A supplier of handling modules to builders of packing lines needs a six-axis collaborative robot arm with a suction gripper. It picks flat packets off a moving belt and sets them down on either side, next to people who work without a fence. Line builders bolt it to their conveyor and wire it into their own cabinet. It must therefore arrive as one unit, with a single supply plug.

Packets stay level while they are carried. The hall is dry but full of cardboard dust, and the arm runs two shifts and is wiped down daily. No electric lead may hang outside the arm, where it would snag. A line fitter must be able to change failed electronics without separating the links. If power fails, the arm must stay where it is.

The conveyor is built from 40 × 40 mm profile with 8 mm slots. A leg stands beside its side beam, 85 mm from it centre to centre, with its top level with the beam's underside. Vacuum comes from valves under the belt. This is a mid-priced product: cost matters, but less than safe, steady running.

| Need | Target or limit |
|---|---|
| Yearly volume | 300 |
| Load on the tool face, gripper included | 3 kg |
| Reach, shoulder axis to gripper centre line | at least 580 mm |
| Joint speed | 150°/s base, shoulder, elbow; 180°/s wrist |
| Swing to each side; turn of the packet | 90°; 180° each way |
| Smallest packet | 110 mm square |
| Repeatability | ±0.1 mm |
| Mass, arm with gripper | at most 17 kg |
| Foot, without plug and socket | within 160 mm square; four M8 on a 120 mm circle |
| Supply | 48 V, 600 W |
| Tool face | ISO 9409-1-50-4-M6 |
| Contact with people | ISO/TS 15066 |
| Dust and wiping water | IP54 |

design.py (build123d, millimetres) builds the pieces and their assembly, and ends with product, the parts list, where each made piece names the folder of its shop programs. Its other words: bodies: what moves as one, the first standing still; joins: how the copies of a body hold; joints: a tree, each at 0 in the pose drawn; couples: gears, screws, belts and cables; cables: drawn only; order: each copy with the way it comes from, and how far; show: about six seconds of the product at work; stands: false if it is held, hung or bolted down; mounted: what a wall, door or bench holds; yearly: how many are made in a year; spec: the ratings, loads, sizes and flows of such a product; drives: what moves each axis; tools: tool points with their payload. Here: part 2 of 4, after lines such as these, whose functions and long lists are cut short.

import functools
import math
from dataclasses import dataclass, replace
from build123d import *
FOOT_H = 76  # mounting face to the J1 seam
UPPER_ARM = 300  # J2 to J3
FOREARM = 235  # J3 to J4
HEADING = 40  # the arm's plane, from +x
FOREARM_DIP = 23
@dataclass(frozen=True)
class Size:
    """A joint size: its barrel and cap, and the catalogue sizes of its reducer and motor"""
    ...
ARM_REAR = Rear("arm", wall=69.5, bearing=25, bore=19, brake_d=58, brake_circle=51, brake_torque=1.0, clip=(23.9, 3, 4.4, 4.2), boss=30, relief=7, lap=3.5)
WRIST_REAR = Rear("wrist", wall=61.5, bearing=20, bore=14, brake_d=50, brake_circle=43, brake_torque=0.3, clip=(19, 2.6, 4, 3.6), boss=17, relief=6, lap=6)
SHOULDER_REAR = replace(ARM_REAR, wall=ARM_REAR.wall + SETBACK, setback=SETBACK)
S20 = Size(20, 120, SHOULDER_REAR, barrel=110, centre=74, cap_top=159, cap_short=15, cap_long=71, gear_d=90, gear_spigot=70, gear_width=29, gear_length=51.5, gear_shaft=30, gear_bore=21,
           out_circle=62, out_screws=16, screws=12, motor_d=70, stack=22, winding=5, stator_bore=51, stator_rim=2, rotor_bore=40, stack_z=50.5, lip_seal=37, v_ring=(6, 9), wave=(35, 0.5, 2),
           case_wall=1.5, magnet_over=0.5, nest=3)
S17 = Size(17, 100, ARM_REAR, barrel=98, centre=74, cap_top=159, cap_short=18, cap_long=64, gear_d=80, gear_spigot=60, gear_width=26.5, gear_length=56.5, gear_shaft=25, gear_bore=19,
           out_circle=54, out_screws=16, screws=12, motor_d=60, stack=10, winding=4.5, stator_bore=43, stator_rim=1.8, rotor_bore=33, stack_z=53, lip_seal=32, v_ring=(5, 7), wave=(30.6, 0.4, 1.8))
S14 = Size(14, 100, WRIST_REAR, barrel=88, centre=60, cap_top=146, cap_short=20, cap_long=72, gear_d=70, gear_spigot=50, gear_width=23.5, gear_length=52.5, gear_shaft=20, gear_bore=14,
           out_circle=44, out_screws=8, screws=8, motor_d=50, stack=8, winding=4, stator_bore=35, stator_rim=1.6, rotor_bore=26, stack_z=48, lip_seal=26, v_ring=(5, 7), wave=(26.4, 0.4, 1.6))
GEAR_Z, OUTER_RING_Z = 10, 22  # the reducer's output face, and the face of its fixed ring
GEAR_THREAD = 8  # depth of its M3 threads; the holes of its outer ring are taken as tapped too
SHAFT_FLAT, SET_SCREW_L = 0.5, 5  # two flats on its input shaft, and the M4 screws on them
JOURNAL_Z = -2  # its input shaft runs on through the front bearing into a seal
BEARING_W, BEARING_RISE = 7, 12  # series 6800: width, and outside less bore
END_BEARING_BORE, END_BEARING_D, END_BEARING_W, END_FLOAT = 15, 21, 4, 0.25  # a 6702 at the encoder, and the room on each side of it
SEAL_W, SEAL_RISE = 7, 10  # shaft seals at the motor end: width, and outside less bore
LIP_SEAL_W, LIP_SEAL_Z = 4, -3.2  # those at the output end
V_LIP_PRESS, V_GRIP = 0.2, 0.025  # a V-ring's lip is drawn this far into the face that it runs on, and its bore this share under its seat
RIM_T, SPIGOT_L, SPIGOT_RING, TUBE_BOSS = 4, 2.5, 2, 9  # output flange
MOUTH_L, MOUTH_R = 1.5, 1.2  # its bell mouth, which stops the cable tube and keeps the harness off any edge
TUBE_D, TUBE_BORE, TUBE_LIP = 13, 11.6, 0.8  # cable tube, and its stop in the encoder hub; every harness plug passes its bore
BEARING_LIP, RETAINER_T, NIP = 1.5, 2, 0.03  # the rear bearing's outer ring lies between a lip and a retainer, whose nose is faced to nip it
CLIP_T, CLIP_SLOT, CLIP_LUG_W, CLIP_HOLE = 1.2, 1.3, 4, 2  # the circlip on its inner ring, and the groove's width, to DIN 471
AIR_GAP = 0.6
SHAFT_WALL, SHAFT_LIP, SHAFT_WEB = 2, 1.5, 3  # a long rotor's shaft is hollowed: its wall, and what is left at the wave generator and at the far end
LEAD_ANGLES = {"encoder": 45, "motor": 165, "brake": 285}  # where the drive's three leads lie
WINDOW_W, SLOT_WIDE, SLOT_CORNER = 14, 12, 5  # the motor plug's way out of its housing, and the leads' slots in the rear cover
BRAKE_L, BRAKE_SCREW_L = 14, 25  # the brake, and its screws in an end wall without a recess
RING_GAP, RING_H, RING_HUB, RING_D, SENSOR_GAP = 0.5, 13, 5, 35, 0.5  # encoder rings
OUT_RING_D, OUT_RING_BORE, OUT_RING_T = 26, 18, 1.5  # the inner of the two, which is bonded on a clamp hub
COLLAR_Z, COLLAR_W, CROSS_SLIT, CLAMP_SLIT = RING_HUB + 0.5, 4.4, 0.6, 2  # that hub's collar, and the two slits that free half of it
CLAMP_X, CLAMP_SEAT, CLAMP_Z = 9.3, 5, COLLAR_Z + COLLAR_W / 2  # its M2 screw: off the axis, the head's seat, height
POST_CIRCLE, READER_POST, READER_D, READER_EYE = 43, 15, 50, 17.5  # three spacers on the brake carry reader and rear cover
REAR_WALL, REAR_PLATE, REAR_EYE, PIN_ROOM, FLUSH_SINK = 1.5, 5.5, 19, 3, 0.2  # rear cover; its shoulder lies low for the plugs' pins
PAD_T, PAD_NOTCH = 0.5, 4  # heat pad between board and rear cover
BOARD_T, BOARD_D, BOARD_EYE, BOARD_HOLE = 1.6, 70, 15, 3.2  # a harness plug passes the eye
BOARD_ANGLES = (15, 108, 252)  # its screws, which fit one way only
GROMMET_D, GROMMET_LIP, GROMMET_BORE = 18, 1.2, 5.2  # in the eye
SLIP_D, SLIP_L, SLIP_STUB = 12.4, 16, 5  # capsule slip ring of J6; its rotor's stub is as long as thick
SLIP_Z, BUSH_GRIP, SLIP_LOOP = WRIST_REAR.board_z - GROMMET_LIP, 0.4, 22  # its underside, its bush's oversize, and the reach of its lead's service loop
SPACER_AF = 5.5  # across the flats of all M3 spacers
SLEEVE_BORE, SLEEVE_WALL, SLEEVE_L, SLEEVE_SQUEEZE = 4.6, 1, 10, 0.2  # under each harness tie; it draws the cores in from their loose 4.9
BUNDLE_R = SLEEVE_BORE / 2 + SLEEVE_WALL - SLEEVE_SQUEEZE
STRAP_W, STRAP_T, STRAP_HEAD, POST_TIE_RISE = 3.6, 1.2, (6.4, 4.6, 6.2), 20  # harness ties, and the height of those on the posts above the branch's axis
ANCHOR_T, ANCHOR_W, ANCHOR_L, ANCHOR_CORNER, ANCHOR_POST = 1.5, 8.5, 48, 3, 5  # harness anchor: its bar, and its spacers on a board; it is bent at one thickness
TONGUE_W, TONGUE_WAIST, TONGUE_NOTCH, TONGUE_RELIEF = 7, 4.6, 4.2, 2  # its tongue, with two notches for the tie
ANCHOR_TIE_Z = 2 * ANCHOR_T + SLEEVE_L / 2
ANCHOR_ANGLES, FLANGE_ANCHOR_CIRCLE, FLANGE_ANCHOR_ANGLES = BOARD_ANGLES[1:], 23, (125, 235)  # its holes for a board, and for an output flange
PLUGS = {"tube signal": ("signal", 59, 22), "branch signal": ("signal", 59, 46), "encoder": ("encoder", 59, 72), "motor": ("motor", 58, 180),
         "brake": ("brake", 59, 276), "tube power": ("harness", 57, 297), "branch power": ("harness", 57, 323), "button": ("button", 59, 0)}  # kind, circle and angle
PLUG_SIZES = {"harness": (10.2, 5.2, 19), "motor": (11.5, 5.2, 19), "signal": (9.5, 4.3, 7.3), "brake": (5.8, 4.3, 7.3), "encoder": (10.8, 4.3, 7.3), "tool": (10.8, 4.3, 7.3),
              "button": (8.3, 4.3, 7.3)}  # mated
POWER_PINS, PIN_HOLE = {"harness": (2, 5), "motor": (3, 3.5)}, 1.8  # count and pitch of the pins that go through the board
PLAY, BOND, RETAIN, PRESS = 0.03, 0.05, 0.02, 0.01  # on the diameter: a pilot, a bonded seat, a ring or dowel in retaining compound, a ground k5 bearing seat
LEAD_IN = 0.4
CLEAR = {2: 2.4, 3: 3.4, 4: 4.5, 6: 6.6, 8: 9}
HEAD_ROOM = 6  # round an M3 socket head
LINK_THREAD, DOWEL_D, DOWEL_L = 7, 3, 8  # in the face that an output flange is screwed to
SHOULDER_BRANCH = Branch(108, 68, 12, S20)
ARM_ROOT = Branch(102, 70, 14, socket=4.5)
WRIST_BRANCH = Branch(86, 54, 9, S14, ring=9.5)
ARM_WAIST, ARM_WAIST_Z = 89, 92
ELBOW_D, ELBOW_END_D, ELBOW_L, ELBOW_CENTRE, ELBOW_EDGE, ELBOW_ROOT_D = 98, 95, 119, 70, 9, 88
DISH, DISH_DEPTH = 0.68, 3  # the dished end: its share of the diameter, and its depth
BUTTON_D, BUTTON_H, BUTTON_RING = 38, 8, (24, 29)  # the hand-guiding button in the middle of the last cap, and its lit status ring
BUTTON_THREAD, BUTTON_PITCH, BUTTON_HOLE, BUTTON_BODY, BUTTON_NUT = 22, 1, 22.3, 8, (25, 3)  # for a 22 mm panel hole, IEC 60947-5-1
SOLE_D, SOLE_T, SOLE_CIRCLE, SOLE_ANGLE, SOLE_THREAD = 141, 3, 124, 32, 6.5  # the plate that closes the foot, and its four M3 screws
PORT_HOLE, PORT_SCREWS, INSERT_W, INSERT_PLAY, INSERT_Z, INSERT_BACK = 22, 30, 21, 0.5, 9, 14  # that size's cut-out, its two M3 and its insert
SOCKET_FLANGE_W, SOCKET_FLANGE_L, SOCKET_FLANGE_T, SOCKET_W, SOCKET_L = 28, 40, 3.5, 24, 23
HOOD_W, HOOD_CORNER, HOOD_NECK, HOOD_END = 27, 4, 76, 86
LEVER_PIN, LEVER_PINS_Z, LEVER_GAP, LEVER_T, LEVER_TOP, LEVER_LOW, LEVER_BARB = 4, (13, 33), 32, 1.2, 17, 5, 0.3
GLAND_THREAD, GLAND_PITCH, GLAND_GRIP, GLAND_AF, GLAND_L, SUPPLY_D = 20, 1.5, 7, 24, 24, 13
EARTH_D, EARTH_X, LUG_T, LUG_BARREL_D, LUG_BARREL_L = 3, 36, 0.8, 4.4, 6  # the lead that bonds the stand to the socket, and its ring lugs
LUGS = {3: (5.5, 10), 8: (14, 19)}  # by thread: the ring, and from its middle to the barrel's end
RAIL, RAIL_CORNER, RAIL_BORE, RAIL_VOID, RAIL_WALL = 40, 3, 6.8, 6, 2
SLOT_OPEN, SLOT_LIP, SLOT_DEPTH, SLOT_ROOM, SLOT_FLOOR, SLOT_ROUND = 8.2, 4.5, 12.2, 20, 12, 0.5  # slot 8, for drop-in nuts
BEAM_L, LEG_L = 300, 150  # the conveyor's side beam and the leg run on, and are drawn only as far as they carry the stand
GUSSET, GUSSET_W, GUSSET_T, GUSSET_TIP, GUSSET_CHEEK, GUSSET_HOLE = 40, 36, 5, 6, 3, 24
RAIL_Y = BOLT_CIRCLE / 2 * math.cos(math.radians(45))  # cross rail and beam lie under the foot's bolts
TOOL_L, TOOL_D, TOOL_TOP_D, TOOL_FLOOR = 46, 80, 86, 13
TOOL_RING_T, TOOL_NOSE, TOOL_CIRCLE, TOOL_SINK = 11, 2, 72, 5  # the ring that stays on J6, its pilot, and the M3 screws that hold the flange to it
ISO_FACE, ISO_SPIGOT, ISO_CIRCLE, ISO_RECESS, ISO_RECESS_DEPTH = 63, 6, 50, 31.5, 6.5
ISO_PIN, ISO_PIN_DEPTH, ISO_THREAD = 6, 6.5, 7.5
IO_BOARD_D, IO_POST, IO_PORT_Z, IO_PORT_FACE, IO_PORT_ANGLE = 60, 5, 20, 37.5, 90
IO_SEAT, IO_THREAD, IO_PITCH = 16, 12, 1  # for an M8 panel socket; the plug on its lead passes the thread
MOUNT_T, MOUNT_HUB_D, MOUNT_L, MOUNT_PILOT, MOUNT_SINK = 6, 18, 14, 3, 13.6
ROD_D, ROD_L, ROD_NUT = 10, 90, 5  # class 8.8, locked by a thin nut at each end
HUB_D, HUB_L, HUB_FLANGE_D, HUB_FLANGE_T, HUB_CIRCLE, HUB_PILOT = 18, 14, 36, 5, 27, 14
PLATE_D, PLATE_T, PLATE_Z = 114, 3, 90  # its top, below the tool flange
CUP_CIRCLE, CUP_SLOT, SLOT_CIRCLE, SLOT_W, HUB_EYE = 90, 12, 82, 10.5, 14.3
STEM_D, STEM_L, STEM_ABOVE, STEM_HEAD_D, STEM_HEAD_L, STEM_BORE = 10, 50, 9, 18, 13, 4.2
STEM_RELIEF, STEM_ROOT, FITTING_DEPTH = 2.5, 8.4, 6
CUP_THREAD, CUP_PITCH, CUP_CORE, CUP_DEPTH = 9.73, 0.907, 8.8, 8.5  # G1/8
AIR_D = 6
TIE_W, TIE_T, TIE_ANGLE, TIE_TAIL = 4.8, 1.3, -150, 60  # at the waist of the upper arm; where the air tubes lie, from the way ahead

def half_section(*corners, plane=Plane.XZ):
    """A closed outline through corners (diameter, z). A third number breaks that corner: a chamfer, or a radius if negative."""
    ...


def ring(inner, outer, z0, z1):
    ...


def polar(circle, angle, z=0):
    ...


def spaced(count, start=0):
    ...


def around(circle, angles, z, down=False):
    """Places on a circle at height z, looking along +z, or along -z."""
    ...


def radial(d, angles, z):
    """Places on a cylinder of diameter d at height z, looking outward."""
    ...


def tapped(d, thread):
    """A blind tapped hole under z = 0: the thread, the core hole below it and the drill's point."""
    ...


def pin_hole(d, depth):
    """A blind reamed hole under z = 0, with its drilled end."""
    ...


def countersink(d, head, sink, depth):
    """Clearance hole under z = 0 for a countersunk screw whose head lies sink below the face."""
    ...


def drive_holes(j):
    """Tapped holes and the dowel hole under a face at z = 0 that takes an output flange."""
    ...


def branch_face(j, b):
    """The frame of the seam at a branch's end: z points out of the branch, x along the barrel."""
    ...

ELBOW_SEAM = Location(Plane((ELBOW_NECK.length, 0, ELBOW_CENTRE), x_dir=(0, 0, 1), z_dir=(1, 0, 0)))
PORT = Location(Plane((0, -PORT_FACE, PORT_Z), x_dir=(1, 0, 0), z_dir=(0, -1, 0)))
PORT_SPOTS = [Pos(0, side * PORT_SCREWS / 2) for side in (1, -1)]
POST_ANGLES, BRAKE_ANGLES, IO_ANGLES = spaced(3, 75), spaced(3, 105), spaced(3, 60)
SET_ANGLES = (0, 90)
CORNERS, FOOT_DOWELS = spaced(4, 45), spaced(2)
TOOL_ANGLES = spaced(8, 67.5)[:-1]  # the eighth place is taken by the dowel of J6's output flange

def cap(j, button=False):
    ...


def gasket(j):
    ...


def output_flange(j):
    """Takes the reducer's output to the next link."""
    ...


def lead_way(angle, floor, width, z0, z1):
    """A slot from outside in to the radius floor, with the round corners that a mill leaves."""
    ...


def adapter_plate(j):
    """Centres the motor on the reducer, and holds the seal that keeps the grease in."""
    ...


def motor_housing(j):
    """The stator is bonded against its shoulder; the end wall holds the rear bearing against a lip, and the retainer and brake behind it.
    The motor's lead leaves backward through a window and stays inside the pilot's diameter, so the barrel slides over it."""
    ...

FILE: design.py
def bearing_retainer(r):
    """Drawn down by the brake's three screws, it clamps the rear bearing's outer ring. Its bore clears the circlip and centres the brake."""
    nose, tip = r.bearing_seat - PLAY, r.clip_z - NIP
    with BuildPart() as retainer:
        revolve(half_section((r.retainer_bore, tip), (nose, tip, 0.2), (nose, r.case_end), (r.brake_d, r.case_end, 0.2), (r.brake_d, r.back, 0.2), (r.retainer_bore, r.back, 0.3)), Axis.Z)
        with Locations(*around(r.brake_circle, BRAKE_ANGLES, r.back)):
            Hole(CLEAR[3] / 2, RETAINER_T)
    return retainer.part


def rear_cover(r):
    """Piloted on the motor housing, it centres the encoder's reader and bearing, carries the drive board, and leads its heat into the barrel."""
    outside, end, recess, shoulder = r.cover_bore + 2 * REAR_WALL, r.skirt_z, READER_D + BOND, r.pad_z - PIN_ROOM
    seat, floor = END_BEARING_D + RETAIN, r.end_bearing_z + END_BEARING_W + END_FLOAT
    with BuildPart() as cover:
        revolve(half_section((r.cover_bore, end, LEAD_IN), (outside, end, 0.3), (outside, shoulder, LEAD_IN), (READER_D, shoulder, -0.8), (READER_D, r.pad_z, 0.3), (REAR_EYE, r.pad_z, 0.3), (REAR_EYE, floor),
                             (seat, floor), (seat, r.plate_z, LEAD_IN), (recess, r.plate_z), (recess, r.plate_z - 1, 0.2), (r.cover_bore, r.plate_z - 1)), Axis.Z)
        with Locations(*around(POST_CIRCLE, POST_ANGLES, r.pad_z)):
            add(countersink(3, 6.72, FLUSH_SINK, REAR_PLATE), mode=Mode.SUBTRACT)
        with Locations(*around(POST_CIRCLE, BOARD_ANGLES, r.pad_z)):
            Hole(1.5, REAR_PLATE)  # M3
        for angle in LEAD_ANGLES.values():
            add(lead_way(angle, r.slot_floor, SLOT_WIDE, end, r.pad_z), mode=Mode.SUBTRACT)
    return cover.part


def make_heat_pad():
    """Filled silicone sheet on glass cloth, 2 W/m K; it also insulates the board from the cover."""
    with BuildPart() as pad:
        with BuildSketch():
            Circle(READER_D / 2)
            Circle(REAR_EYE / 2, mode=Mode.SUBTRACT)
            with Locations(*[Rot(0, 0, a) * Pos(POST_CIRCLE / 2 + PAD_NOTCH, 0) for a in BOARD_ANGLES]):
                SlotCenterToCenter(2 * PAD_NOTCH, PAD_NOTCH, mode=Mode.SUBTRACT)
        extrude(amount=PAD_T)
    return pad.part


def shaft_blank(j):
    """The rotor shaft as turned, before its groove is cut."""
    r, collar, seat, socket = j.rear, j.rotor_bore + 3, j.rotor_bore - PLAY, j.gear_shaft + 0.02
    hollow = [(socket - 3, j.shaft_end), (socket - 3, j.rotor_end - 2.5), (r.bore, j.rotor_end - 2.5)] if j.rotor_end - j.shaft_end > 6 else [(r.bore, j.shaft_end, 0.3)]
    end = r.shaft_end
    with BuildPart() as shaft:
        revolve(half_section((socket, j.collar_z, LEAD_IN), (collar, j.collar_z, 0.3), (collar, j.rotor_z), (seat, j.rotor_z), (seat, j.rotor_end, LEAD_IN), (r.bearing + 3, j.rotor_end), (r.bearing + 3, r.bearing_z),
                             (r.bearing + PRESS, r.bearing_z), (r.bearing + PRESS, r.back), (r.brake_seat, r.back + 1), (r.brake_seat, r.ring_z, 0.3), (r.ring_seat - PLAY, r.ring_z), (r.ring_seat - PLAY, end, 0.3),
                             (r.bore, end, 0.3), *hollow[::-1], (socket, j.shaft_end)), Axis.Z)
    return shaft.part


def shaft_relief(j):
    """Diameter, start and end of the recess that lightens the shaft under a long rotor."""
    return j.rotor_bore - 2 * SHAFT_WALL, j.shaft_end + SHAFT_LIP, j.rotor_end - SHAFT_WEB


def rotor_shaft(j):
    """Set on the wave generator by two screws; it carries rotor, brake disc and encoder ring, and the rear bearing between a shoulder and a circlip."""
    r, collar, socket = j.rear, j.rotor_bore + 3, j.gear_shaft + 0.02
    with BuildPart() as shaft:
        add(shaft_blank(j))
        if r.setback:
            revolve(ring(0, *shaft_relief(j)), Axis.Z, mode=Mode.SUBTRACT)
        revolve(ring(r.clip[0], r.bearing + 1, r.clip_z + CLIP_T - CLIP_SLOT, r.clip_z + CLIP_T), Axis.Z, mode=Mode.SUBTRACT)
        with Locations(*[(0, way * (r.brake_flats / 2 + 2), r.back + 1) for way in (-1, 1)]):
            Box(r.bearing, 4, BRAKE_L + RING_GAP, align=(Align.CENTER, Align.CENTER, Align.MIN), mode=Mode.SUBTRACT)  # flats for the brake disc
        with Locations(*radial((collar + socket) / 2, SET_ANGLES, j.set_screw_z)):
            Cylinder(2, (collar - socket) / 2 + 2, mode=Mode.SUBTRACT)  # M4
    return shaft.part


CLAMP_SCREW = Pos(CLAMP_X, -CLAMP_SEAT, CLAMP_Z) * Rot(90, 0, 0)


def hub_blank(r=WRIST_REAR):
    """The encoder hub as turned: collar, seat of the magnet ring, and a sleeve for the bearing with a lip that stops on the cable tube's end."""
    seat, stop, bore, land = r.end_bearing_z - r.ring_z, r.tube_end - r.ring_z, TUBE_D + PLAY, RING_H - OUT_RING_T
    with BuildPart() as hub:
        revolve(half_section((bore, COLLAR_Z, 0.3), (OUT_RING_D, COLLAR_Z, 0.2), (OUT_RING_D, land), (OUT_RING_BORE - PLAY, land), (OUT_RING_BORE - PLAY, RING_H, 0.2), (READER_EYE - 1, RING_H), (READER_EYE - 1, seat),
                             (END_BEARING_BORE + PRESS, seat), (END_BEARING_BORE + PRESS, stop + TUBE_LIP, 0.3), (TUBE_BORE, stop + TUBE_LIP, 0.3), (TUBE_BORE, stop), (bore, stop)), Axis.Z)
    return hub.part


def make_encoder_hub():
    """The same on every joint. Its screw draws the free half of the collar round the cable tube, and so grips the thin wall evenly."""
    low = (Align.MIN, Align.MIN, Align.MIN)
    with BuildPart() as hub:
        add(hub_blank())
        with Locations((-OUT_RING_D, 0, COLLAR_Z + COLLAR_W)):
            Box(2 * OUT_RING_D, OUT_RING_D, CROSS_SLIT, align=low, mode=Mode.SUBTRACT)
        with Locations((0, 0, COLLAR_Z)):
            Box(OUT_RING_D, CLAMP_SLIT, COLLAR_W, align=low, mode=Mode.SUBTRACT)
        with BuildSketch(Plane.XZ.offset(CLAMP_SEAT)):
            with Locations((CLAMP_X - COLLAR_W / 2, COLLAR_Z + COLLAR_W)):
                RectangleRounded(OUT_RING_D, OUT_RING_D, COLLAR_W / 2, align=(Align.MIN, Align.MAX))
        extrude(amount=OUT_RING_D, mode=Mode.SUBTRACT)  # room for the screw's head
        with Locations(CLAMP_SCREW):
            Hole(CLEAR[2] / 2, CLAMP_SEAT)
            Hole(1, OUT_RING_D)  # M2
    return hub.part


def anchor_holes():
    return [polar(POST_CIRCLE, a) for a in ANCHOR_ANGLES] + [polar(FLANGE_ANCHOR_CIRCLE, a) for a in FLANGE_ANCHOR_ANGLES]


def make_harness_anchor():
    """A bar with a tongue along the joint's axis, to which the harness is tied. It stands on a drive board, or under an output flange."""
    t, front, root, top = ANCHOR_T, -BUNDLE_R, -BUNDLE_R - 2 * ANCHOR_T, ANCHOR_TIE_Z + SLEEVE_L / 2
    with BuildPart() as anchor:
        with BuildSketch():
            with Locations((front, 0)):
                RectangleRounded(ANCHOR_W, ANCHOR_L, ANCHOR_CORNER, align=(Align.MAX, Align.CENTER))
            with Locations((root, 0)):
                Rectangle(ANCHOR_W, TONGUE_W, align=(Align.MIN, Align.CENTER), mode=Mode.SUBTRACT)
            with Locations((root - t / 2 + ANCHOR_W / 2, 0)), GridLocations(0, TONGUE_W + TONGUE_RELIEF, 1, 2):
                SlotCenterToCenter(ANCHOR_W, TONGUE_RELIEF, mode=Mode.SUBTRACT)
            with Locations(*anchor_holes()):
                Circle(CLEAR[3] / 2, mode=Mode.SUBTRACT)
        extrude(amount=t)
        with BuildSketch(Plane.XZ):
            with BuildLine():
                CenterArc((root, 2 * t), 2 * t, -90, 90)
                Polyline((front, 2 * t), (front, top), (front - t, top), (front - t, 2 * t))
                CenterArc((root, 2 * t), t, -90, 90)
                Line((root, t), (root, 0))
            make_face()
        extrude(amount=TONGUE_W / 2, both=True)
        with Locations((front - t / 2, 0, ANCHOR_TIE_Z)), GridLocations(0, TONGUE_WAIST + TONGUE_W, 1, 2):
            Box(2 * t, TONGUE_W, TONGUE_NOTCH, mode=Mode.SUBTRACT)
    return anchor.part


def cable_tube(r):
    """Shields the harness from the rotor, and brings the output's angle back to the encoder, where a bearing carries its end."""
    start = MOUTH_L - TUBE_BOSS
    with BuildPart() as tube:
        revolve(half_section((TUBE_BORE, start, 0.2), (TUBE_D, start, 0.2), (TUBE_D, r.tube_end, 0.2), (TUBE_BORE, r.tube_end, 0.2)), Axis.Z)
    return tube.part


def plug_place(lead):
    _, circle, angle = PLUGS[lead]
    return Pos(polar(circle, angle)) * Rot(0, 0, angle + 90)


def make_drive_board():
    with BuildPart() as board:
        with BuildSketch():
            Circle(BOARD_D / 2)
            Circle(BOARD_EYE / 2, mode=Mode.SUBTRACT)
            with Locations(*[polar(POST_CIRCLE, a) for a in BOARD_ANGLES]):
                Circle(BOARD_HOLE / 2, mode=Mode.SUBTRACT)
            for lead, (kind, _, _) in PLUGS.items():
                if kind in POWER_PINS:
                    count, pitch = POWER_PINS[kind]
                    with Locations(plug_place(lead)), GridLocations(pitch, 0, count, 1):
                        Circle(PIN_HOLE / 2, mode=Mode.SUBTRACT)
        extrude(amount=BOARD_T)
    return board.part


def make_tool_board():
    with BuildPart() as board:
        with BuildSketch():
            Circle(IO_BOARD_D / 2)
            with Locations(*[polar(POST_CIRCLE, a) for a in IO_ANGLES]):
                Circle(BOARD_HOLE / 2, mode=Mode.SUBTRACT)
        extrude(amount=BOARD_T)
    return board.part


# ---------------------------------------------------------------- tool flange and gripper
# Their frame: z runs up toward the wrist; the tool ring's seam with J6, and the face that the gripper is screwed to, are at z = 0.
IO_PORT = radial(2 * IO_PORT_FACE, [IO_PORT_ANGLE], -IO_PORT_Z)[0]
IO_PLUGS = {"signal": (0, 0, 0), "tool": (0, 11, 0)}  # on the tool board, for the slip ring and for the socket


def make_tool_flange():
    """ISO 9409-1-50-4-M6 below, and a room for the tool board above."""
    floor = TOOL_FLOOR - TOOL_L
    with BuildPart() as flange:
        revolve(half_section((0, floor), (S14.link_pilot, floor, -1), (S14.link_pilot, -TOOL_RING_T, LEAD_IN), (TOOL_D, -TOOL_RING_T), (TOOL_D, ISO_SPIGOT - TOOL_L, -5),
                             (ISO_FACE, ISO_SPIGOT - TOOL_L), (ISO_FACE, -TOOL_L, 0.3), (ISO_RECESS, -TOOL_L, LEAD_IN), (ISO_RECESS, ISO_RECESS_DEPTH - TOOL_L), (0, ISO_RECESS_DEPTH - TOOL_L)), Axis.Z)
        with Locations(*around(TOOL_CIRCLE, TOOL_ANGLES, ISO_SPIGOT - TOOL_L, down=True)):
            CounterBoreHole(CLEAR[3] / 2, HEAD_ROOM / 2, TOOL_SINK, TOOL_L)
        with Locations(*around(ISO_CIRCLE, CORNERS, -TOOL_L, down=True)):
            add(tapped(6, ISO_THREAD), mode=Mode.SUBTRACT)
        with Locations(*around(ISO_CIRCLE, [0], -TOOL_L, down=True)):
            add(pin_hole(ISO_PIN, ISO_PIN_DEPTH), mode=Mode.SUBTRACT)
        with Locations(*around(POST_CIRCLE, IO_ANGLES, floor)):
            add(tapped(3, LINK_THREAD), mode=Mode.SUBTRACT)
        with Locations(IO_PORT):
            Cylinder(IO_SEAT / 2, 4, align=(Align.CENTER, Align.CENTER, Align.MIN), mode=Mode.SUBTRACT)
            Cylinder(IO_THREAD / 2, 14, mode=Mode.SUBTRACT)
    return flange.part


def make_tool_ring():
    """Stays on J6 when the tool flange is unscrewed from below to reach the tool board. Flange sealant closes the joint between them."""
    pilot, low = S14.link_pilot, -TOOL_RING_T
    with BuildPart() as collar:
        revolve(half_section((pilot, 0, 0.5), (TOOL_TOP_D, 0, LEAD_IN), (TOOL_TOP_D, low + 4, -3), (TOOL_D, low), (pilot - PLAY, low), (pilot - PLAY, low - TOOL_NOSE, LEAD_IN),
                             (pilot - 2 * SPIGOT_RING, low - TOOL_NOSE), (pilot - 2 * SPIGOT_RING, low + 3), (pilot, low + 3)), Axis.Z)
        add(drive_holes(S14), mode=Mode.SUBTRACT)
        with Locations(*around(TOOL_CIRCLE, TOOL_ANGLES, low, down=True)):
            add(tapped(3, LINK_THREAD), mode=Mode.SUBTRACT)
    return collar.part


def make_gripper_mount():
    """Mates with ISO 9409-1-50-4-M6."""
    with BuildPart() as mount:
        revolve(half_section((ROD_D, MOUNT_PILOT), (ISO_RECESS - PLAY, MOUNT_PILOT, LEAD_IN), (ISO_RECESS - PLAY, 0), (ISO_FACE, 0, 0.3), (ISO_FACE, -MOUNT_T, 1), (MOUNT_HUB_D, -MOUNT_T, -1.5), (MOUNT_HUB_D, -MOUNT_L, 0.5), (ROD_D, -MOUNT_L)), Axis.Z)
        with Locations(*around(ISO_CIRCLE, CORNERS, -MOUNT_T, down=True)):
            CounterSinkHole(CLEAR[6] / 2, MOUNT_SINK / 2, MOUNT_T, 90)
        with Locations(polar(ISO_CIRCLE, 0)):
            Hole((ISO_PIN + RETAIN) / 2, MOUNT_T)
    return mount.part


def make_plate_hub():
    """Stands on the cup plate at z = 0."""
    with BuildPart() as hub:
        revolve(half_section((ROD_D, 0.5 - PLATE_T), (HUB_PILOT, 0.5 - PLATE_T, LEAD_IN), (HUB_PILOT, 0), (HUB_FLANGE_D, 0, 0.3), (HUB_FLANGE_D, HUB_FLANGE_T, 0.5), (HUB_D, HUB_FLANGE_T), (HUB_D, HUB_L, 0.5), (ROD_D, HUB_L)), Axis.Z)
        with Locations(*around(HUB_CIRCLE, spaced(4), HUB_FLANGE_T)):
            Hole(CLEAR[4] / 2, HUB_FLANGE_T)
    return hub.part


def make_cup_plate():
    with BuildPart() as plate:
        with BuildSketch():
            Circle(PLATE_D / 2)
            Circle(HUB_EYE / 2, mode=Mode.SUBTRACT)
            with PolarLocations(HUB_CIRCLE / 2, 4):
                Circle(CLEAR[4] / 2, mode=Mode.SUBTRACT)
            with PolarLocations(SLOT_CIRCLE / 2, 4, start_angle=45):
                SlotCenterToCenter(CUP_SLOT, SLOT_W, mode=Mode.SUBTRACT)
        extrude(amount=PLATE_T)
    return plate.part


def make_cup_stem():
    """M10 x 1 outside, M5 for the fitting at its top (z = 0), G1/8 for the cup below."""
    neck, floor = STEM_HEAD_L - STEM_L, CUP_DEPTH + 2 - STEM_L
    with BuildPart() as stem:
        revolve(half_section((5, 0), (STEM_D, 0, 0.7), (STEM_D, neck + STEM_RELIEF), (STEM_ROOT, neck + STEM_RELIEF), (STEM_ROOT, neck), (STEM_HEAD_D, neck, 1), (STEM_HEAD_D, -STEM_L, 0.5),
                             (CUP_THREAD, -STEM_L), (CUP_THREAD, CUP_DEPTH - STEM_L), (CUP_CORE, CUP_DEPTH - STEM_L), (CUP_CORE, floor), (STEM_BORE, floor), (STEM_BORE, -FITTING_DEPTH), (5, -FITTING_DEPTH)), Axis.Z)
    return stem.part


# ---------------------------------------------------------------- bought units, by their outer sizes
def revolved(*corners):
    with BuildPart() as part:
        revolve(half_section(*corners), Axis.Z)
    return part.part


def race(j):
    """Diameter and height of the crossed roller race."""
    return j.gear_spigot + 0.3, OUTER_RING_Z + (j.gear_width - 16) / 2


def gear_fixed(j):
    """Hat-shaped flexspline, bolted to the outer ring of the crossed roller bearing; the rollers are drawn as one ridge"""
    (d, z), back, cup = race(j), j.gear_back, j.pitch_d - 1
    with BuildPart() as gear:
        revolve(half_section((d + 0.3, OUTER_RING_Z), (j.gear_d, OUTER_RING_Z, 0.5), (j.gear_d, back, 0.3), (j.gear_spigot, back, 0.3), (j.gear_spigot, back - 2.2), (cup, back - 2.2), (cup, GEAR_Z + 1),
                             (j.pitch_d + 0.2, GEAR_Z + 1), (j.pitch_d + 0.2, back - 2.8), (d + 0.3, back - 2.8), (d + 0.3, z + 2.5), (d - 4.7, z), (d + 0.3, z - 2.5)), Axis.Z)
        with Locations(*around(j.gear_circle, spaced(j.screws, 180 / j.screws), back)):
            Hole(1.5, GEAR_THREAD)
    return gear.part


def gear_output(j):
    """Circular spline, bolted to the inner ring of the crossed roller bearing."""
    (d, z), back = race(j), j.gear_back - 3.5
    with BuildPart() as gear:
        revolve(half_section((j.pitch_d + 0.4, GEAR_Z), (j.gear_spigot, GEAR_Z, 0.3), (j.gear_spigot, z - 2.75), (d - 5.8, z), (j.gear_spigot, z + 2.75), (j.gear_spigot, back), (j.pitch_d + 3, back),
                             (j.pitch_d + 3, GEAR_Z + 10), (j.pitch_d + 0.4, GEAR_Z + 10)), Axis.Z)
        with Locations(*around(j.out_circle, spaced(j.out_screws), GEAR_Z)):
            Cylinder(1.5, 2 * GEAR_THREAD, mode=Mode.SUBTRACT)
    return gear.part

def wave_generator(j):
    """Hollow input shaft with its cam and flexible bearing; its front journal has a k5 seat for the bearing, and before it the seal's track."""
    d, cam, z = j.gear_shaft, j.pitch_d - 1.2, GEAR_Z
    with BuildPart() as shaft:
        revolve(half_section((j.gear_bore, JOURNAL_Z), (d - RETAIN, JOURNAL_Z, 0.5), (d - RETAIN, z - BEARING_W - 1), (d + PRESS, z - BEARING_W), (d + PRESS, z),
                             (d + 3, z), (d + 3, z + 2), (cam - 8, z + 2), (cam - 8, z + 3), (cam - 2.5, z + 3), (cam - 2.5, z + 2), (cam, z + 2),
                             (cam, z + 9), (cam - 2.5, z + 9), (cam - 2.5, z + 8), (cam - 8, z + 8), (cam - 8, z + 9), (d, z + 9), (d, j.shaft_end, 0.5), (j.gear_bore, j.shaft_end)), Axis.Z)
        with Locations(*radial(d - 2 * SHAFT_FLAT, SET_ANGLES, j.set_screw_z)):
            Box(6, 12, 2, align=(Align.CENTER, Align.CENTER, Align.MIN), mode=Mode.SUBTRACT)
    return shaft.part


def stator(j):
    with BuildPart() as stack:
        revolve(ring(j.stator_bore, j.motor_d, j.stack_z, j.stack_z + j.stack), Axis.Z)
        with Locations((0, 0, j.stack_z + j.stack / 2)):
            with PolarLocations(j.stator_bore / 2, 18):
                Box(2.4, 1.2, j.stack, mode=Mode.SUBTRACT)  # slot mouths
    return stack.part


def windings(j):
    inner, outer, z = j.stator_bore + 2.6, j.motor_d - 2 * j.stator_rim, j.stack_z
    with BuildPart() as coils:
        for root, end in ((z, z - j.winding), (z + j.stack, z + j.stack + j.winding)):
            revolve(half_section((inner, root), (outer, root), (outer, end, 1.2), (inner, end, 1.2)), Axis.Z)
    return coils.part


def rotor(j):
    d = j.stator_bore - 2 * AIR_GAP
    with BuildPart() as magnets:
        revolve(ring(j.rotor_bore, d, j.rotor_z, j.rotor_end), Axis.Z)
        with Locations((0, 0, j.stack_z + j.stack / 2)):
            with PolarLocations(d / 2, 20):
                Box(3, 0.5, j.rotor_end - j.rotor_z, mode=Mode.SUBTRACT)  # between the magnets
    return magnets.part


def raceway(d):
    """Where the balls run in a bearing's inner ring; they are drawn as one ridge of the outer ring"""
    return [(d, BEARING_W / 2 - 1), (d - 1.2, BEARING_W / 2 - 0.6), (d - 1.2, BEARING_W / 2 + 0.6), (d, BEARING_W / 2 + 1)]


def bearing_inner(d):
    return revolved((d, 0), (d + 3.8, 0), *raceway(d + 3.8), (d + 3.8, BEARING_W), (d, BEARING_W))


def bearing_outer(d):
    return revolved((d + 8, 0), (d + BEARING_RISE, 0), (d + BEARING_RISE, BEARING_W), (d + 8, BEARING_W), (d + 8, BEARING_W - 0.3), (d + 3.9, BEARING_W - 0.3), *raceway(d + 3.9)[::-1], (d + 3.9, 0.3), (d + 8, 0.3))


def shaft_seal(d):
    """Its open side faces -z."""
    out = d + SEAL_RISE
    return revolved((out - 2.6, 0), (out, 0, 0.4), (out, SEAL_W, 0.4), (d + 2.6, SEAL_W), (d + 2.4, 5), (d, 2), (d + 2.6, 0.4), (d + 4.2, 0.4), (d + 4.2, 5), (out - 2.6, 5))


def lip_seal(j):
    """A slim seal with one lip; its open side faces +z."""
    d, out, w = j.gear_shaft - RETAIN, j.lip_seal, LIP_SEAL_W
    return revolved((d + 1.6, 0), (out, 0, 0.3), (out, w, 0.3), (out - 2, w), (out - 2, 1.2), (d + 2.8, 1.2), (d + 1.4, w - 0.2), (d, w - 0.8))


def v_ring(j):
    """Grips the circular spline by its own stretch; its lip runs lightly on the reducer's fixed ring."""
    d, (high, wide) = j.gear_spigot, j.v_ring
    bore, out, body, tip = d * (1 - V_GRIP), d + 2 * high, 0.7 * wide, wide + V_LIP_PRESS
    return revolved((bore, 0), (d + high, 0), (out, body - 1.5), (out, body - 0.6), (d + 2.4, body - 0.6), (out + 0.6, tip - 0.7), (out, tip), (d, body), (bore, body - 0.6))


def wave_washer(j):
    """Three waves, drawn at the working height, which is a little over half the free one."""
    bore, sheet, high = j.wave
    rise = (high - sheet) / 2
    rims = [Edge.make_spline([polar(d, a, rise + rise * math.cos(math.radians(3 * a))) for a in spaced(36)], periodic=True) for d in (bore, j.front_seat - 0.4)]
    with BuildPart() as washer:
        extrude(Face.make_surface_from_curves(*rims), amount=sheet, dir=(0, 0, 1))
    return washer.part


def circlip(r):
    """Sprung into its groove; it thins toward its lugs."""
    groove, wide, lug, gap = r.clip
    inner, across = groove / 2, (gap + CLIP_LUG_W) / 2
    with BuildPart() as clip:
        with BuildSketch():
            with Locations((0, 0.2 * wide)):
                Circle(inner + 0.8 * wide)
            Rectangle(gap + 2 * CLIP_LUG_W, inner + lug, align=(Align.CENTER, Align.MAX))
            Circle(inner + lug, mode=Mode.INTERSECT)
            Circle(inner, mode=Mode.SUBTRACT)
            Rectangle(gap, inner + 2 * lug, align=(Align.CENTER, Align.MAX), mode=Mode.SUBTRACT)
            with Locations((0, -math.sqrt((inner + lug - CLIP_HOLE) ** 2 - across ** 2))), GridLocations(2 * across, 0, 2, 1):
                Circle(CLIP_HOLE / 2, mode=Mode.SUBTRACT)  # for the pliers
        extrude(amount=CLIP_T)
    return clip.part


def end_bearing(outer):
    """A ring of the 6702; balls and shields go with the outer one."""
    d, out, w = END_BEARING_BORE, END_BEARING_D, END_BEARING_W
    if outer:
        return revolved((out - 2, 0), (out, 0), (out, w), (out - 2, w), (out - 2, w - 0.2), (d + 1.9, w - 0.2), (d + 1.9, 0.2), (out - 2, 0.2))
    return revolved((d, 0), (d + 1.8, 0), (d + 1.8, w), (d, w))


def brake_body(r):
    """Flange, armature and coil body round the disc; three M3 threads in its back carry reader and rear cover."""
    eye, disc, pilot = r.bearing + 1, r.brake_circle - 6, r.retainer_bore - 0.05
    with BuildPart() as body:
        revolve(half_section((eye, -1), (pilot, -1, 0.3), (pilot, 0), (r.brake_d, 0), (r.brake_d, BRAKE_L, 0.5), (eye, BRAKE_L), (eye, 4.5), (disc, 4.5), (disc, 2), (eye, 2)), Axis.Z)
        with Locations(*around(r.brake_circle, BRAKE_ANGLES, BRAKE_L)):
            Hole(1.6, BRAKE_L)
        with Locations(*around(POST_CIRCLE, POST_ANGLES, BRAKE_L)):
            Hole(1.5, 7)
    return body.part


def brake_disc(r):
    with BuildPart() as disc:
        with BuildSketch(Plane.XY.offset(2.05)):
            Circle(r.brake_seat / 2 + 0.05)
            Rectangle(r.brake_d, r.brake_flats + 0.06, mode=Mode.INTERSECT)
        eye = extrude(amount=2.4, mode=Mode.PRIVATE)
        revolve(ring(0, r.brake_circle - 7, 2.05, 4.45), Axis.Z)
        add(eye, mode=Mode.SUBTRACT)
    return disc.part


def rotor_ring(r):
    """Held by a set screw in its hub; two opposite holes in its wall let the key through to the encoder hub's clamp screw."""
    with BuildPart() as ring:
        revolve(half_section((r.ring_seat, 0), (RING_D, 0), (RING_D, RING_H), (OUT_RING_D + 2, RING_H), (OUT_RING_D + 2, RING_HUB), (r.ring_seat, RING_HUB)), Axis.Z)
        with Locations(*radial(RING_D, [0], RING_HUB / 2)):
            Hole(1.5, (RING_D - r.ring_seat) / 2 + 1)
        with Locations(CLAMP_SCREW, Rot(0, 0, 180) * CLAMP_SCREW):
            Cylinder(COLLAR_W / 2, RING_D, align=(Align.CENTER, Align.CENTER, Align.MIN), mode=Mode.SUBTRACT)
    return ring.part


def output_ring():
    return revolved((OUT_RING_BORE, RING_H - OUT_RING_T), (OUT_RING_D, RING_H - OUT_RING_T), (OUT_RING_D, RING_H), (OUT_RING_BORE, RING_H))


def encoder_reader():
    """A ring-shaped board with two sensors face to face over each magnet ring, whose mean cancels run-out."""
    down = (Align.CENTER, Align.CENTER, Align.MAX)
    with BuildPart() as reader:
        with BuildSketch():
            Circle(READER_D / 2)
            Circle(READER_EYE / 2, mode=Mode.SUBTRACT)
            with Locations(*[polar(POST_CIRCLE, a) for a in POST_ANGLES]):
                Circle(CLEAR[3] / 2, mode=Mode.SUBTRACT)
        extrude(amount=BOARD_T)
        with Locations(*around(RING_D - 3.5, (0, 180), 0), *around(OUT_RING_D - 4, (90, 270), 0)):
            Box(4, 4, READER_POST - RING_GAP - RING_H - SENSOR_GAP, align=down)
        with Locations(Rot(0, 0, LEAD_ANGLES["encoder"]) * Pos(POST_CIRCLE / 2 - 0.5, 0)):
            Box(5, 10, 3, align=down)  # its lead's socket
    return reader.part


def board_plug(kind):
    """A keyed board socket and the plug in it, as one piece"""
    w, d, h = PLUG_SIZES[kind]
    up = (Align.CENTER, Align.CENTER, Align.MIN)
    with BuildPart() as plug:
        Box(w, d, 0.6 * h, align=up)
        if kind in POWER_PINS:
            Box(w, d, h, align=up)
            chamfer(plug.edges().filter_by(Axis.Z).group_by(Axis.X)[0], 1.5)  # key
        else:
            Box(w - 1.6, d - 0.8, h, align=up)
            with Locations((0, d / 2, 0.45 * h)):
                Box(3, 2, 0.45 * h, align=up)  # latch
    return plug.part


def grommet(bore):
    """Snaps into the board's eye, and keeps the harness off its edge or grips the slip ring. Its slit is left out"""
    low, high = -GROMMET_LIP, BOARD_T + GROMMET_LIP
    return revolved((bore, low), (GROMMET_D, low, 0.8), (GROMMET_D, 0), (BOARD_EYE, 0), (BOARD_EYE, BOARD_T), (GROMMET_D, BOARD_T), (GROMMET_D, high, 0.5), (bore, high))


def slip_ring():
    return revolved((SLIP_STUB + 0.2, 0), (SLIP_D, 0, 0.5), (SLIP_D, SLIP_L, 0.5), (0, SLIP_L), (0, SLIP_L - 2), (SLIP_STUB + 0.2, SLIP_L - 2))


def slip_rotor():
    return revolved((0, -SLIP_STUB), (SLIP_STUB, -SLIP_STUB, 0.4), (SLIP_STUB, SLIP_L - 2.1), (0, SLIP_L - 2.1))


def slip_bush():
    """Pressed into the cable tube's mouth; the slip ring's rotor stands on its step, and it gives to that rotor's run-out. Its slit is left out"""
    d, step_z, way_out = TUBE_BORE + BUSH_GRIP, SLIP_Z - SLIP_STUB - WRIST_REAR.tube_end, SLIP_STUB - 2
    return revolved((way_out, -SLIP_STUB), (d, -SLIP_STUB, 0.5), (d, 0), (SLIP_STUB, 0, 0.5), (SLIP_STUB, step_z), (way_out, step_z))


def harness_sleeve():
    """Stretched over the cores when the harness is made. It gives a tie its grip on the PTFE, and keeps strap and metal off it."""
    d, half = SLEEVE_BORE + 2 * SLEEVE_WALL, SLEEVE_L / 2
    return revolved((SLEEVE_BORE, -half), (d, -half), (d, half), (SLEEVE_BORE, half))


def harness_tie(support, head):
    """Drawn tight round a sleeve on the z axis and the corners of its support, with its tail cut off."""
    with BuildPart() as tie:
        with BuildSketch():
            Circle(BUNDLE_R)
            Polygon(*support, align=None)
            inside = make_hull()
            offset(amount=STRAP_T)
            add(inside, mode=Mode.SUBTRACT)
        extrude(amount=STRAP_W / 2, both=True)
        with Locations(head):
            Box(*STRAP_HEAD, align=(Align.CENTER, Align.MIN, Align.CENTER))
    return tie.part


def anchor_tie():
    back, half = -BUNDLE_R - ANCHOR_T, TONGUE_WAIST / 2
    return harness_tie([(0, half), (back, half), (back, -half), (0, -half)], Pos(back - STRAP_T / 2, 0) * Rot(0, 0, 90))


def post_tie():
    centre, corners = Vector(-BUNDLE_R - SPACER_AF / 2, 0), SPACER_AF / math.cos(math.radians(30))
    return harness_tie([centre + polar(corners, a) for a in spaced(6, 30)], Pos(centre.X / 2, BUNDLE_R + STRAP_T / 2))


def key_socket(across, depth, top):
    with BuildPart() as key:
        with BuildSketch(Plane.XY.offset(top)):
            RegularPolygon(across / 2, 6, major_radius=False)
        extrude(amount=-depth)
    return key.part


def cap_screw(d, length):
    head, key = {2: (3.8, 1.5), 3: (5.5, 2.5), 4: (7, 3), 8: (13, 6)}[d]
    with BuildPart() as screw:
        revolve(half_section((0, -length), (d, -length, 0.12 * d), (d, 0), (head, 0), (head, d, 0.1 * d), (0, d)), Axis.Z)
        add(key_socket(key, 0.55 * d, d), mode=Mode.SUBTRACT)
    return screw.part


def flush_screw(d, length):
    head, key = 2.24 * d, {3: 2, 6: 4}[d]
    with BuildPart() as screw:
        revolve(half_section((0, -length), (d, -length, 0.1 * d), (d, (d - head) / 2), (head, 0), (0, 0)), Axis.Z)
        add(key_socket(key, 0.44 * d, 0), mode=Mode.SUBTRACT)
    return screw.part


def set_screw(d, length):
    with BuildPart() as screw:
        revolve(half_section((0, -length), (d, -length, 0.12 * d), (d, 0), (0, 0)), Axis.Z)
        add(key_socket(d / 2, 1.6, 0), mode=Mode.SUBTRACT)
    return screw.part


def hexagon(across, height, thread):
    with BuildPart() as nut:
        add(key_socket(across, height, height))
        Hole(thread / 2)
    return nut.part


def lock_nut():
    """M4, with a nylon insert."""
    with BuildPart() as nut:
        add(key_socket(7, 3.2, 3.2))
        revolve(half_section((0, 3), (6.6, 3), (6.6, 5, 0.5), (0, 5)), Axis.Z)
        with Locations((0, 0, 5)):
            Hole(2, 6)
    return nut.part


def spacer_thread(length):
    return min(length - 1, 9)


def spacer(length):
    """M3 male-female hexagon standoff with a 6 mm stud."""
    with BuildPart() as post:
        add(key_socket(SPACER_AF, length, length))
        revolve(half_section((0, -6), (3, -6, 0.35), (3, 0), (0, 0)), Axis.Z)
        with Locations((0, 0, length)):
            Hole(1.5, spacer_thread(length))
    return post.part


def dowel(d, length):
    return revolved((0, 0), (d, 0, 0.1 * d), (d, length, 0.1 * d), (0, length))


def threaded_rod():
    return revolved((0, -ROD_L), (ROD_D, -ROD_L, 0.6), (ROD_D, 0, 0.6), (0, 0))


def lever_pins(z):
    """A pin on each side, on a boss that reaches the lever's cheek."""
    boss, root, tip = LEVER_PIN + 3, (INSERT_W + 1 - LEVER_GAP) / 2, LEVER_T + 1.5
    with BuildPart() as pins:
        with Locations(*radial(LEVER_GAP, (0, 180), z)):
            add(revolved((0, root), (boss, root), (boss, 0), (LEVER_PIN, 0), (LEVER_PIN, tip, 0.4), (0, tip)))
    return pins.part


def base_socket():
    """Bulkhead housing with its insert, and two pivots for the lever; z = 0 is the port's face."""
    with BuildPart() as socket:
        with BuildSketch():
            RectangleRounded(SOCKET_FLANGE_W, SOCKET_FLANGE_W, HOOD_CORNER)
            SlotOverall(SOCKET_FLANGE_L, SOCKET_FLANGE_L - PORT_SCREWS, rotation=90)
            make_hull()
            with Locations(*PORT_SPOTS):
                Circle(CLEAR[3] / 2, mode=Mode.SUBTRACT)
        extrude(amount=SOCKET_FLANGE_T)
        with BuildSketch():
            RectangleRounded(SOCKET_W, SOCKET_W, HOOD_CORNER - 1)
        extrude(amount=SOCKET_L)
        with BuildSketch(Plane.XY.offset(INSERT_Z)):
            RectangleRounded(INSERT_W + INSERT_PLAY, INSERT_W + INSERT_PLAY, 2)
        extrude(amount=SOCKET_L, mode=Mode.SUBTRACT)
        revolve(half_section((0, -INSERT_BACK), (INSERT_W, -INSERT_BACK, 1), (INSERT_W, 0), (0, 0)), Axis.Z)
        add(lever_pins(LEVER_PINS_Z[0]))
    return socket.part


def base_plug():
    """Top-entry hood with its insert, and two pins for the lever."""
    with BuildPart() as hood:
        with BuildSketch(Plane.XY.offset(SOCKET_L)):
            RectangleRounded(HOOD_W, HOOD_W, HOOD_CORNER)
        extrude(amount=HOOD_END - SOCKET_L)
        revolve(half_section((0, 0), (HOOD_W + 9, 0), (HOOD_W + 9, HOOD_NECK), (HOOD_W - 1, HOOD_END), (0, HOOD_END)), Axis.Z, mode=Mode.INTERSECT)
        with BuildSketch(Plane.XY.offset(SOCKET_L)):
            RectangleRounded(INSERT_W, INSERT_W, 2)
        extrude(amount=INSERT_Z + 0.5 - SOCKET_L)
        add(lever_pins(LEVER_PINS_Z[1]))
        with Locations((0, 0, HOOD_END)):
            Hole(GLAND_THREAD / 2, GLAND_GRIP + 3)
    return hood.part


def locking_lever():
    """A stirrup of spring strip. Each cheek is clipped on a pivot of the socket, and snaps over a pin of the hood."""
    (pivot, catch), half, reach = LEVER_PINS_Z, LEVER_GAP / 2, LEVER_PIN / 2 + 2.5
    with BuildPart() as lever:
        with BuildSketch(Plane.XY.offset(pivot - reach)):
            for grow, mode in ((LEVER_T, Mode.ADD), (0, Mode.SUBTRACT)):
                RectangleRounded(2 * (half + grow), 2 * (LEVER_TOP + grow), 3 + grow, mode=mode)
        extrude(amount=catch - pivot + 2 * reach)
        with BuildSketch(Plane.ZY):
            Polygon((pivot - reach, -LEVER_LOW), (catch + reach, -LEVER_LOW), (catch + reach, LEVER_TOP + 2), (SOCKET_L, LEVER_TOP + 2), (SOCKET_L, LEVER_TOP - 4), (pivot - reach, reach), align=None)
            with Locations((pivot, 0), (catch, 0)):
                Circle(LEVER_PIN / 2, mode=Mode.SUBTRACT)
                Rectangle(LEVER_PIN - 2 * LEVER_BARB, LEVER_LOW, align=(Align.CENTER, Align.MAX), mode=Mode.SUBTRACT)
        extrude(amount=LEVER_GAP, both=True, mode=Mode.INTERSECT)
    return lever.part


def cable_gland():
    """Body and dome nut as tightened on the lead; z = 0 is its seat."""
    with BuildPart() as gland:
        add(key_socket(GLAND_AF, 5.8, 5.8))
        add(key_socket(GLAND_AF, 8.6, 15.4))
        revolve(half_section((0, -GLAND_GRIP), (GLAND_THREAD, -GLAND_GRIP, 0.7), (GLAND_THREAD, 8), (GLAND_AF - 1, 8), (GLAND_AF - 1, GLAND_L, -4), (0, GLAND_L)), Axis.Z)
        Hole(SUPPLY_D / 2)
    return gland.part


def ring_lug(d):
    """It lies on z = 0, with its barrel toward +x."""
    outside, reach = LUGS[d]
    with BuildPart() as lug:
        with BuildSketch():
            Circle(outside / 2)
            Rectangle(reach - 1, LUG_BARREL_D - 1, align=(Align.MIN, Align.CENTER))
            Circle(d / 2 + 0.2, mode=Mode.SUBTRACT)
        extrude(amount=LUG_T)
        with Locations((reach - LUG_BARREL_L / 2, 0, LUG_BARREL_D / 2 + 0.1)):
            Cylinder(LUG_BARREL_D / 2, LUG_BARREL_L, rotation=(0, 90, 0))
    return lug.part


def plain_washer(bore, outside, thick):
    return revolved((bore, 0), (outside, 0), (outside, thick), (bore, thick))


def slot_nut():
    """Drop-in M8 nut for an 8 mm slot, which runs along x. Its shoulders bear under the lips at z = 0, and its sprung ball on the slot's floor."""
    side = [(3.9, 1.2), (3.9, 0), (6.75, 0), (6.75, -4), (4.35, -6.4)]
    with BuildPart() as nut:
        with BuildSketch(Plane.YZ.offset(-8)):
            Polygon(*[(-y, z) for y, z in side], *reversed(side), align=None)
        extrude(amount=22)
        with Locations((11.6, 0, SLOT_LIP - SLOT_DEPTH + 1.75)):
            Sphere(1.75)
        Hole(4)
    return nut.part


GUSSET_FEET = [Location(Plane((GUSSET_HOLE, 0, 0), x_dir=(-1, 0, 0), z_dir=(0, 0, 1))), Pos(0, 0, GUSSET_HOLE) * Rot(0, 90, 0)]


def gusset():
    """Die-cast corner bracket with two cheeks; its legs lie along x and z."""
    with BuildPart() as bracket:
        with BuildSketch(Plane.XZ):
            Polygon((0, 0), (GUSSET, 0), (GUSSET, GUSSET_TIP), (GUSSET_TIP, GUSSET), (0, GUSSET), align=None)
        extrude(amount=GUSSET_W / 2, both=True)
        with Locations((GUSSET_T, 0, GUSSET_T)):
            Box(GUSSET, GUSSET_W - 2 * GUSSET_CHEEK, GUSSET, align=(Align.MIN, Align.CENTER, Align.MIN), mode=Mode.SUBTRACT)
        with Locations(*GUSSET_FEET):
            Cylinder(CLEAR[8] / 2, 2 * GUSSET_T, mode=Mode.SUBTRACT)
    return bracket.part


def guide_button():
    """A touch button with no moving part: a dished face inside a lit ring. Its head stands on z = 0."""
    inner, outer = BUTTON_RING
    return revolved((0, -BUTTON_BODY), (BUTTON_THREAD, -BUTTON_BODY, 0.6), (BUTTON_THREAD, 0), (BUTTON_D, 0), (BUTTON_D, BUTTON_H, -3), (outer, BUTTON_H), (outer, BUTTON_H - 0.4),
                    (inner, BUTTON_H - 0.4), (inner, BUTTON_H), (inner - 3, BUTTON_H), (inner - 9, BUTTON_H - 1), (0, BUTTON_H - 1))


def tool_socket():
    with BuildPart() as socket:
        revolve(half_section((0, -12), (IO_THREAD, -12, 0.5), (IO_THREAD, 0), (IO_SEAT - 1, 0), (IO_SEAT - 1, 3, 0.4), (8, 3), (8, -4), (5.4, -4), (5.4, 2.5), (0, 2.5)), Axis.Z)
    return socket.part


def air_fitting():
    with BuildPart() as fitting:
        revolve(half_section((2.5, -4), (5, -4, 0.5), (5, 0), (11.8, 0), (11.8, 16.5, 0.6), (7.9, 16.5), (7.9, 17.6), (10, 17.6), (10, 19, 0.3), (AIR_D + 0.2, 19), (AIR_D + 0.2, 2), (2.5, 2)), Axis.Z)
        add(hexagon(12, 4, 8))
    return fitting.part


def cup_fitting():
    with BuildPart() as fitting:
        revolve(half_section((3.5, -11), (8, -11), (8, 0), (CUP_THREAD, 0), (CUP_THREAD, 7.5, 0.5), (3.5, 7.5)), Axis.Z)
        with Locations((0, 0, -5)):
            add(hexagon(14, 5, 6))
    return fitting.part


def bellows_cup():
    """30 mm across, two and a half folds."""
    skin = [(12, -5), (12, -11), (27.6, -15.5), (27.6, -18), (19.2, -22.5), (27.6, -27), (27.6, -29.5), (19.2, -34), (30, -41)]
    return revolved(*skin, *[(d - 4, z) for d, z in reversed(skin)])


def air_seats():
    """Where the four air tubes lie side by side on the waist of the upper arm."""
    return [polar(ARM_WAIST + AIR_D + 0.6, (k - 1.5) * 7.6) for k in range(4)]


def arm_tie():
    """Drawn tight round the upper arm and the air tubes."""
    r, reach, half = ARM_WAIST / 2, ARM_WAIST / 2 + AIR_D + 0.6, 14
    leave = half + math.degrees(math.acos(r / reach))
    with BuildPart() as tie:
        with BuildSketch():
            for grow, mode in ((TIE_T, Mode.ADD), (0, Mode.SUBTRACT)):
                with BuildLine():
                    low = ThreePointArc(*[polar(2 * (r + grow), a) for a in (leave, 180, -leave)])
                    high = ThreePointArc(*[polar(2 * (reach + grow), a) for a in (half, 0, -half)])
                    Line(low @ 0, high @ 0)
                    Line(low @ 1, high @ 1)
                make_face(mode=mode)
        extrude(amount=TIE_W / 2, both=True)
        with Locations(Rot(0, 0, -60) * Pos(r + 3.3, 0, 0)):
            Box(5.6, 8, 7.9)
            Box(2.8 + TIE_TAIL, TIE_T, TIE_W, align=(Align.MIN, Align.CENTER, Align.CENTER))
    return tie.part


# ---------------------------------------------------------------- the made pieces of each size
def make_cap_20():
    return cap(S20)


def make_cap_17():
    return cap(S17)


def make_cap_14():
    return cap(S14)


def make_wrist_end_cap():
    return cap(S14, button=True)


def make_cap_gasket_20():
    return gasket(S20)


def make_cap_gasket_17():
    return gasket(S17)


def make_cap_gasket_14():
    return gasket(S14)


def make_output_flange_20():
    return output_flange(S20)


def make_output_flange_17():
    return output_flange(S17)


def make_output_flange_14():
    return output_flange(S14)


def make_adapter_plate_20():
    return adapter_plate(S20)


def make_adapter_plate_17():
    return adapter_plate(S17)


def make_adapter_plate_14():
    return adapter_plate(S14)


def make_motor_housing_20():
    return motor_housing(S20)


def make_motor_housing_17():
    return motor_housing(S17)


def make_motor_housing_14():
    return motor_housing(S14)


def make_rotor_shaft_20():
    return rotor_shaft(S20)


def make_rotor_shaft_17():
    return rotor_shaft(S17)


def make_rotor_shaft_14():
    return rotor_shaft(S14)


def make_arm_bearing_retainer():
    return bearing_retainer(ARM_REAR)


def make_wrist_bearing_retainer():
    return bearing_retainer(WRIST_REAR)


def make_arm_rear_cover():
    return rear_cover(ARM_REAR)


def make_wrist_rear_cover():
    return rear_cover(WRIST_REAR)


def make_shoulder_cable_tube():
    return cable_tube(SHOULDER_REAR)


def make_arm_cable_tube():
    return cable_tube(ARM_REAR)


def make_wrist_cable_tube():
    return cable_tube(WRIST_REAR)


# ---------------------------------------------------------------- the chain of axes, as it stands
# OUT is the frame of a joint's output flange, BARREL that of its barrel; the two differ by the joint's angle.
FLIP = Rot(180, 0, 0)
ELBOW_BEND = 90 + FOREARM_DIP
STAND = Pos(0, 0, LEG_L + RAIL / 2)  # the level of the rails' axes
FOOT = STAND * Pos(0, 0, RAIL / 2 + SOLE_T)
SOCKET = FOOT * PORT
OUT_1 = FOOT * Pos(0, 0, FOOT_H)
BARREL_1 = OUT_1 * Rot(0, 0, HEADING + 90)
OUT_2 = BARREL_2 = BARREL_1 * branch_face(S20, SHOULDER_BRANCH)
BARREL_3 = BARREL_2 * Pos(UPPER_ARM, 0, S20.centre - S17.centre) * Rot(0, 0, 180)
OUT_3 = BARREL_3 * Rot(0, 0, ELBOW_BEND - 180)
ELBOW = OUT_3 * FLIP
BARREL_4 = ELBOW * Pos(FOREARM, 0, ELBOW_CENTRE - S14.centre) * Rot(0, 0, 180)
OUT_4 = BARREL_4 * Rot(0, 0, FOREARM_DIP)
BARREL_5 = OUT_4 * branch_face(S14, WRIST_BRANCH).inverse()
OUT_5 = BARREL_5 * Rot(0, 0, 90)
BARREL_6 = OUT_5 * branch_face(S14, WRIST_BRANCH).inverse()
OUT_6 = BARREL_6 * Rot(0, 0, 180 - HEADING)
TOOL = OUT_6 * Pos(0, 0, -TOOL_L)
ARM_SEAM = BARREL_2 * branch_face(S20, ARM_ROOT)
FORE_SEAM = ELBOW * ELBOW_SEAM
BUTTON = BARREL_6 * Pos(0, 0, S14.cap_top - DISH_DEPTH)
SOCKET_LUG = SOCKET * PORT_SPOTS[0] * Pos(0, 0, SOCKET_FLANGE_T)
EARTH_POINT = STAND * Pos(EARTH_X, -RAIL_Y - RAIL / 2, 0) * Rot(90, 0, 0)
STAND_LUG = EARTH_POINT * Rot(0, 0, 90)  # on a spot that is left bare


@dataclass(frozen=True)
class Joint:
    name: str
    size: Size
    barrel: Location
    out: Location
    holder: str  # the link whose barrel holds the drive
    carrier: str  # the link on its output flange
    range: tuple


LINKS = ["foot", "shoulder", "upper arm", "forearm", "wrist 1", "wrist 2", "tool"]
J1, J2, J3, J4, J5, J6 = JOINTS = [
    Joint("J1", S20, BARREL_1, OUT_1, "shoulder", "foot", (90 - HEADING - 360, 90 - HEADING + 360)),
    Joint("J2", S20, BARREL_2, OUT_2, "upper arm", "shoulder", (-180, 180)),
    Joint("J3", S17, BARREL_3, OUT_3, "upper arm", "forearm", (-156 - ELBOW_BEND, 156 - ELBOW_BEND)),
    Joint("J4", S14, BARREL_4, OUT_4, "forearm", "wrist 1", (-360 - FOREARM_DIP, 360 - FOREARM_DIP)),
    Joint("J5", S14, BARREL_5, OUT_5, "wrist 1", "wrist 2", (-360, 360)),
    Joint("J6", S14, BARREL_6, OUT_6, "wrist 2", "tool", (-360, 360)),
]

# ---------------------------------------------------------------- where each copy goes, what joins it, and when
PLACES, BODIES, JOINS, COUPLES, MOTORS, TUBES = {}, {link: [] for link in LINKS}, [], [], {}, {}


def place(piece, body, frame, spots=(Pos(),)):
    """Books copies of a piece at spots in a frame, and gives their names."""
    known = PLACES.setdefault(piece, [])
    names = [f"{piece}-{len(known) + k + 1}" for k in range(len(spots))]
    known += [frame * spot for spot in spots]
    BODIES.setdefault(body, []).extend(names)
    return names


def join(copies, to, how):
    JOINS.extend([copy, to[0], how] for copy in copies)


def point(frame, *local):
    return (frame * Pos(*local)).position


def listed(vector, digits=3):
    return [round(v, digits) + 0.0 for v in vector]


def way(frame, *local):
    return listed(point(frame, *local) - frame.position, 6)


def step(copies, frame, along=1, travel=40):
    """Puts copies in from the frame's +z side, or from its -z side."""
    return {"put": copies, "from": way(frame, 0, 0, along), "travel": travel}


def radial_steps(copies, travel=20):
    """Puts each screw in along its own axis."""
    return [step([c], PLACES[c.rpartition("-")[0]][int(c.rpartition("-")[2]) - 1], travel=travel) for c in copies]


def group(name, steps, frame, along=1, travel=40):
    return [{"group": name, "steps": steps}, step(["@" + name], frame, along, travel)]


def lift(z):
    return [Pos(0, 0, z)]
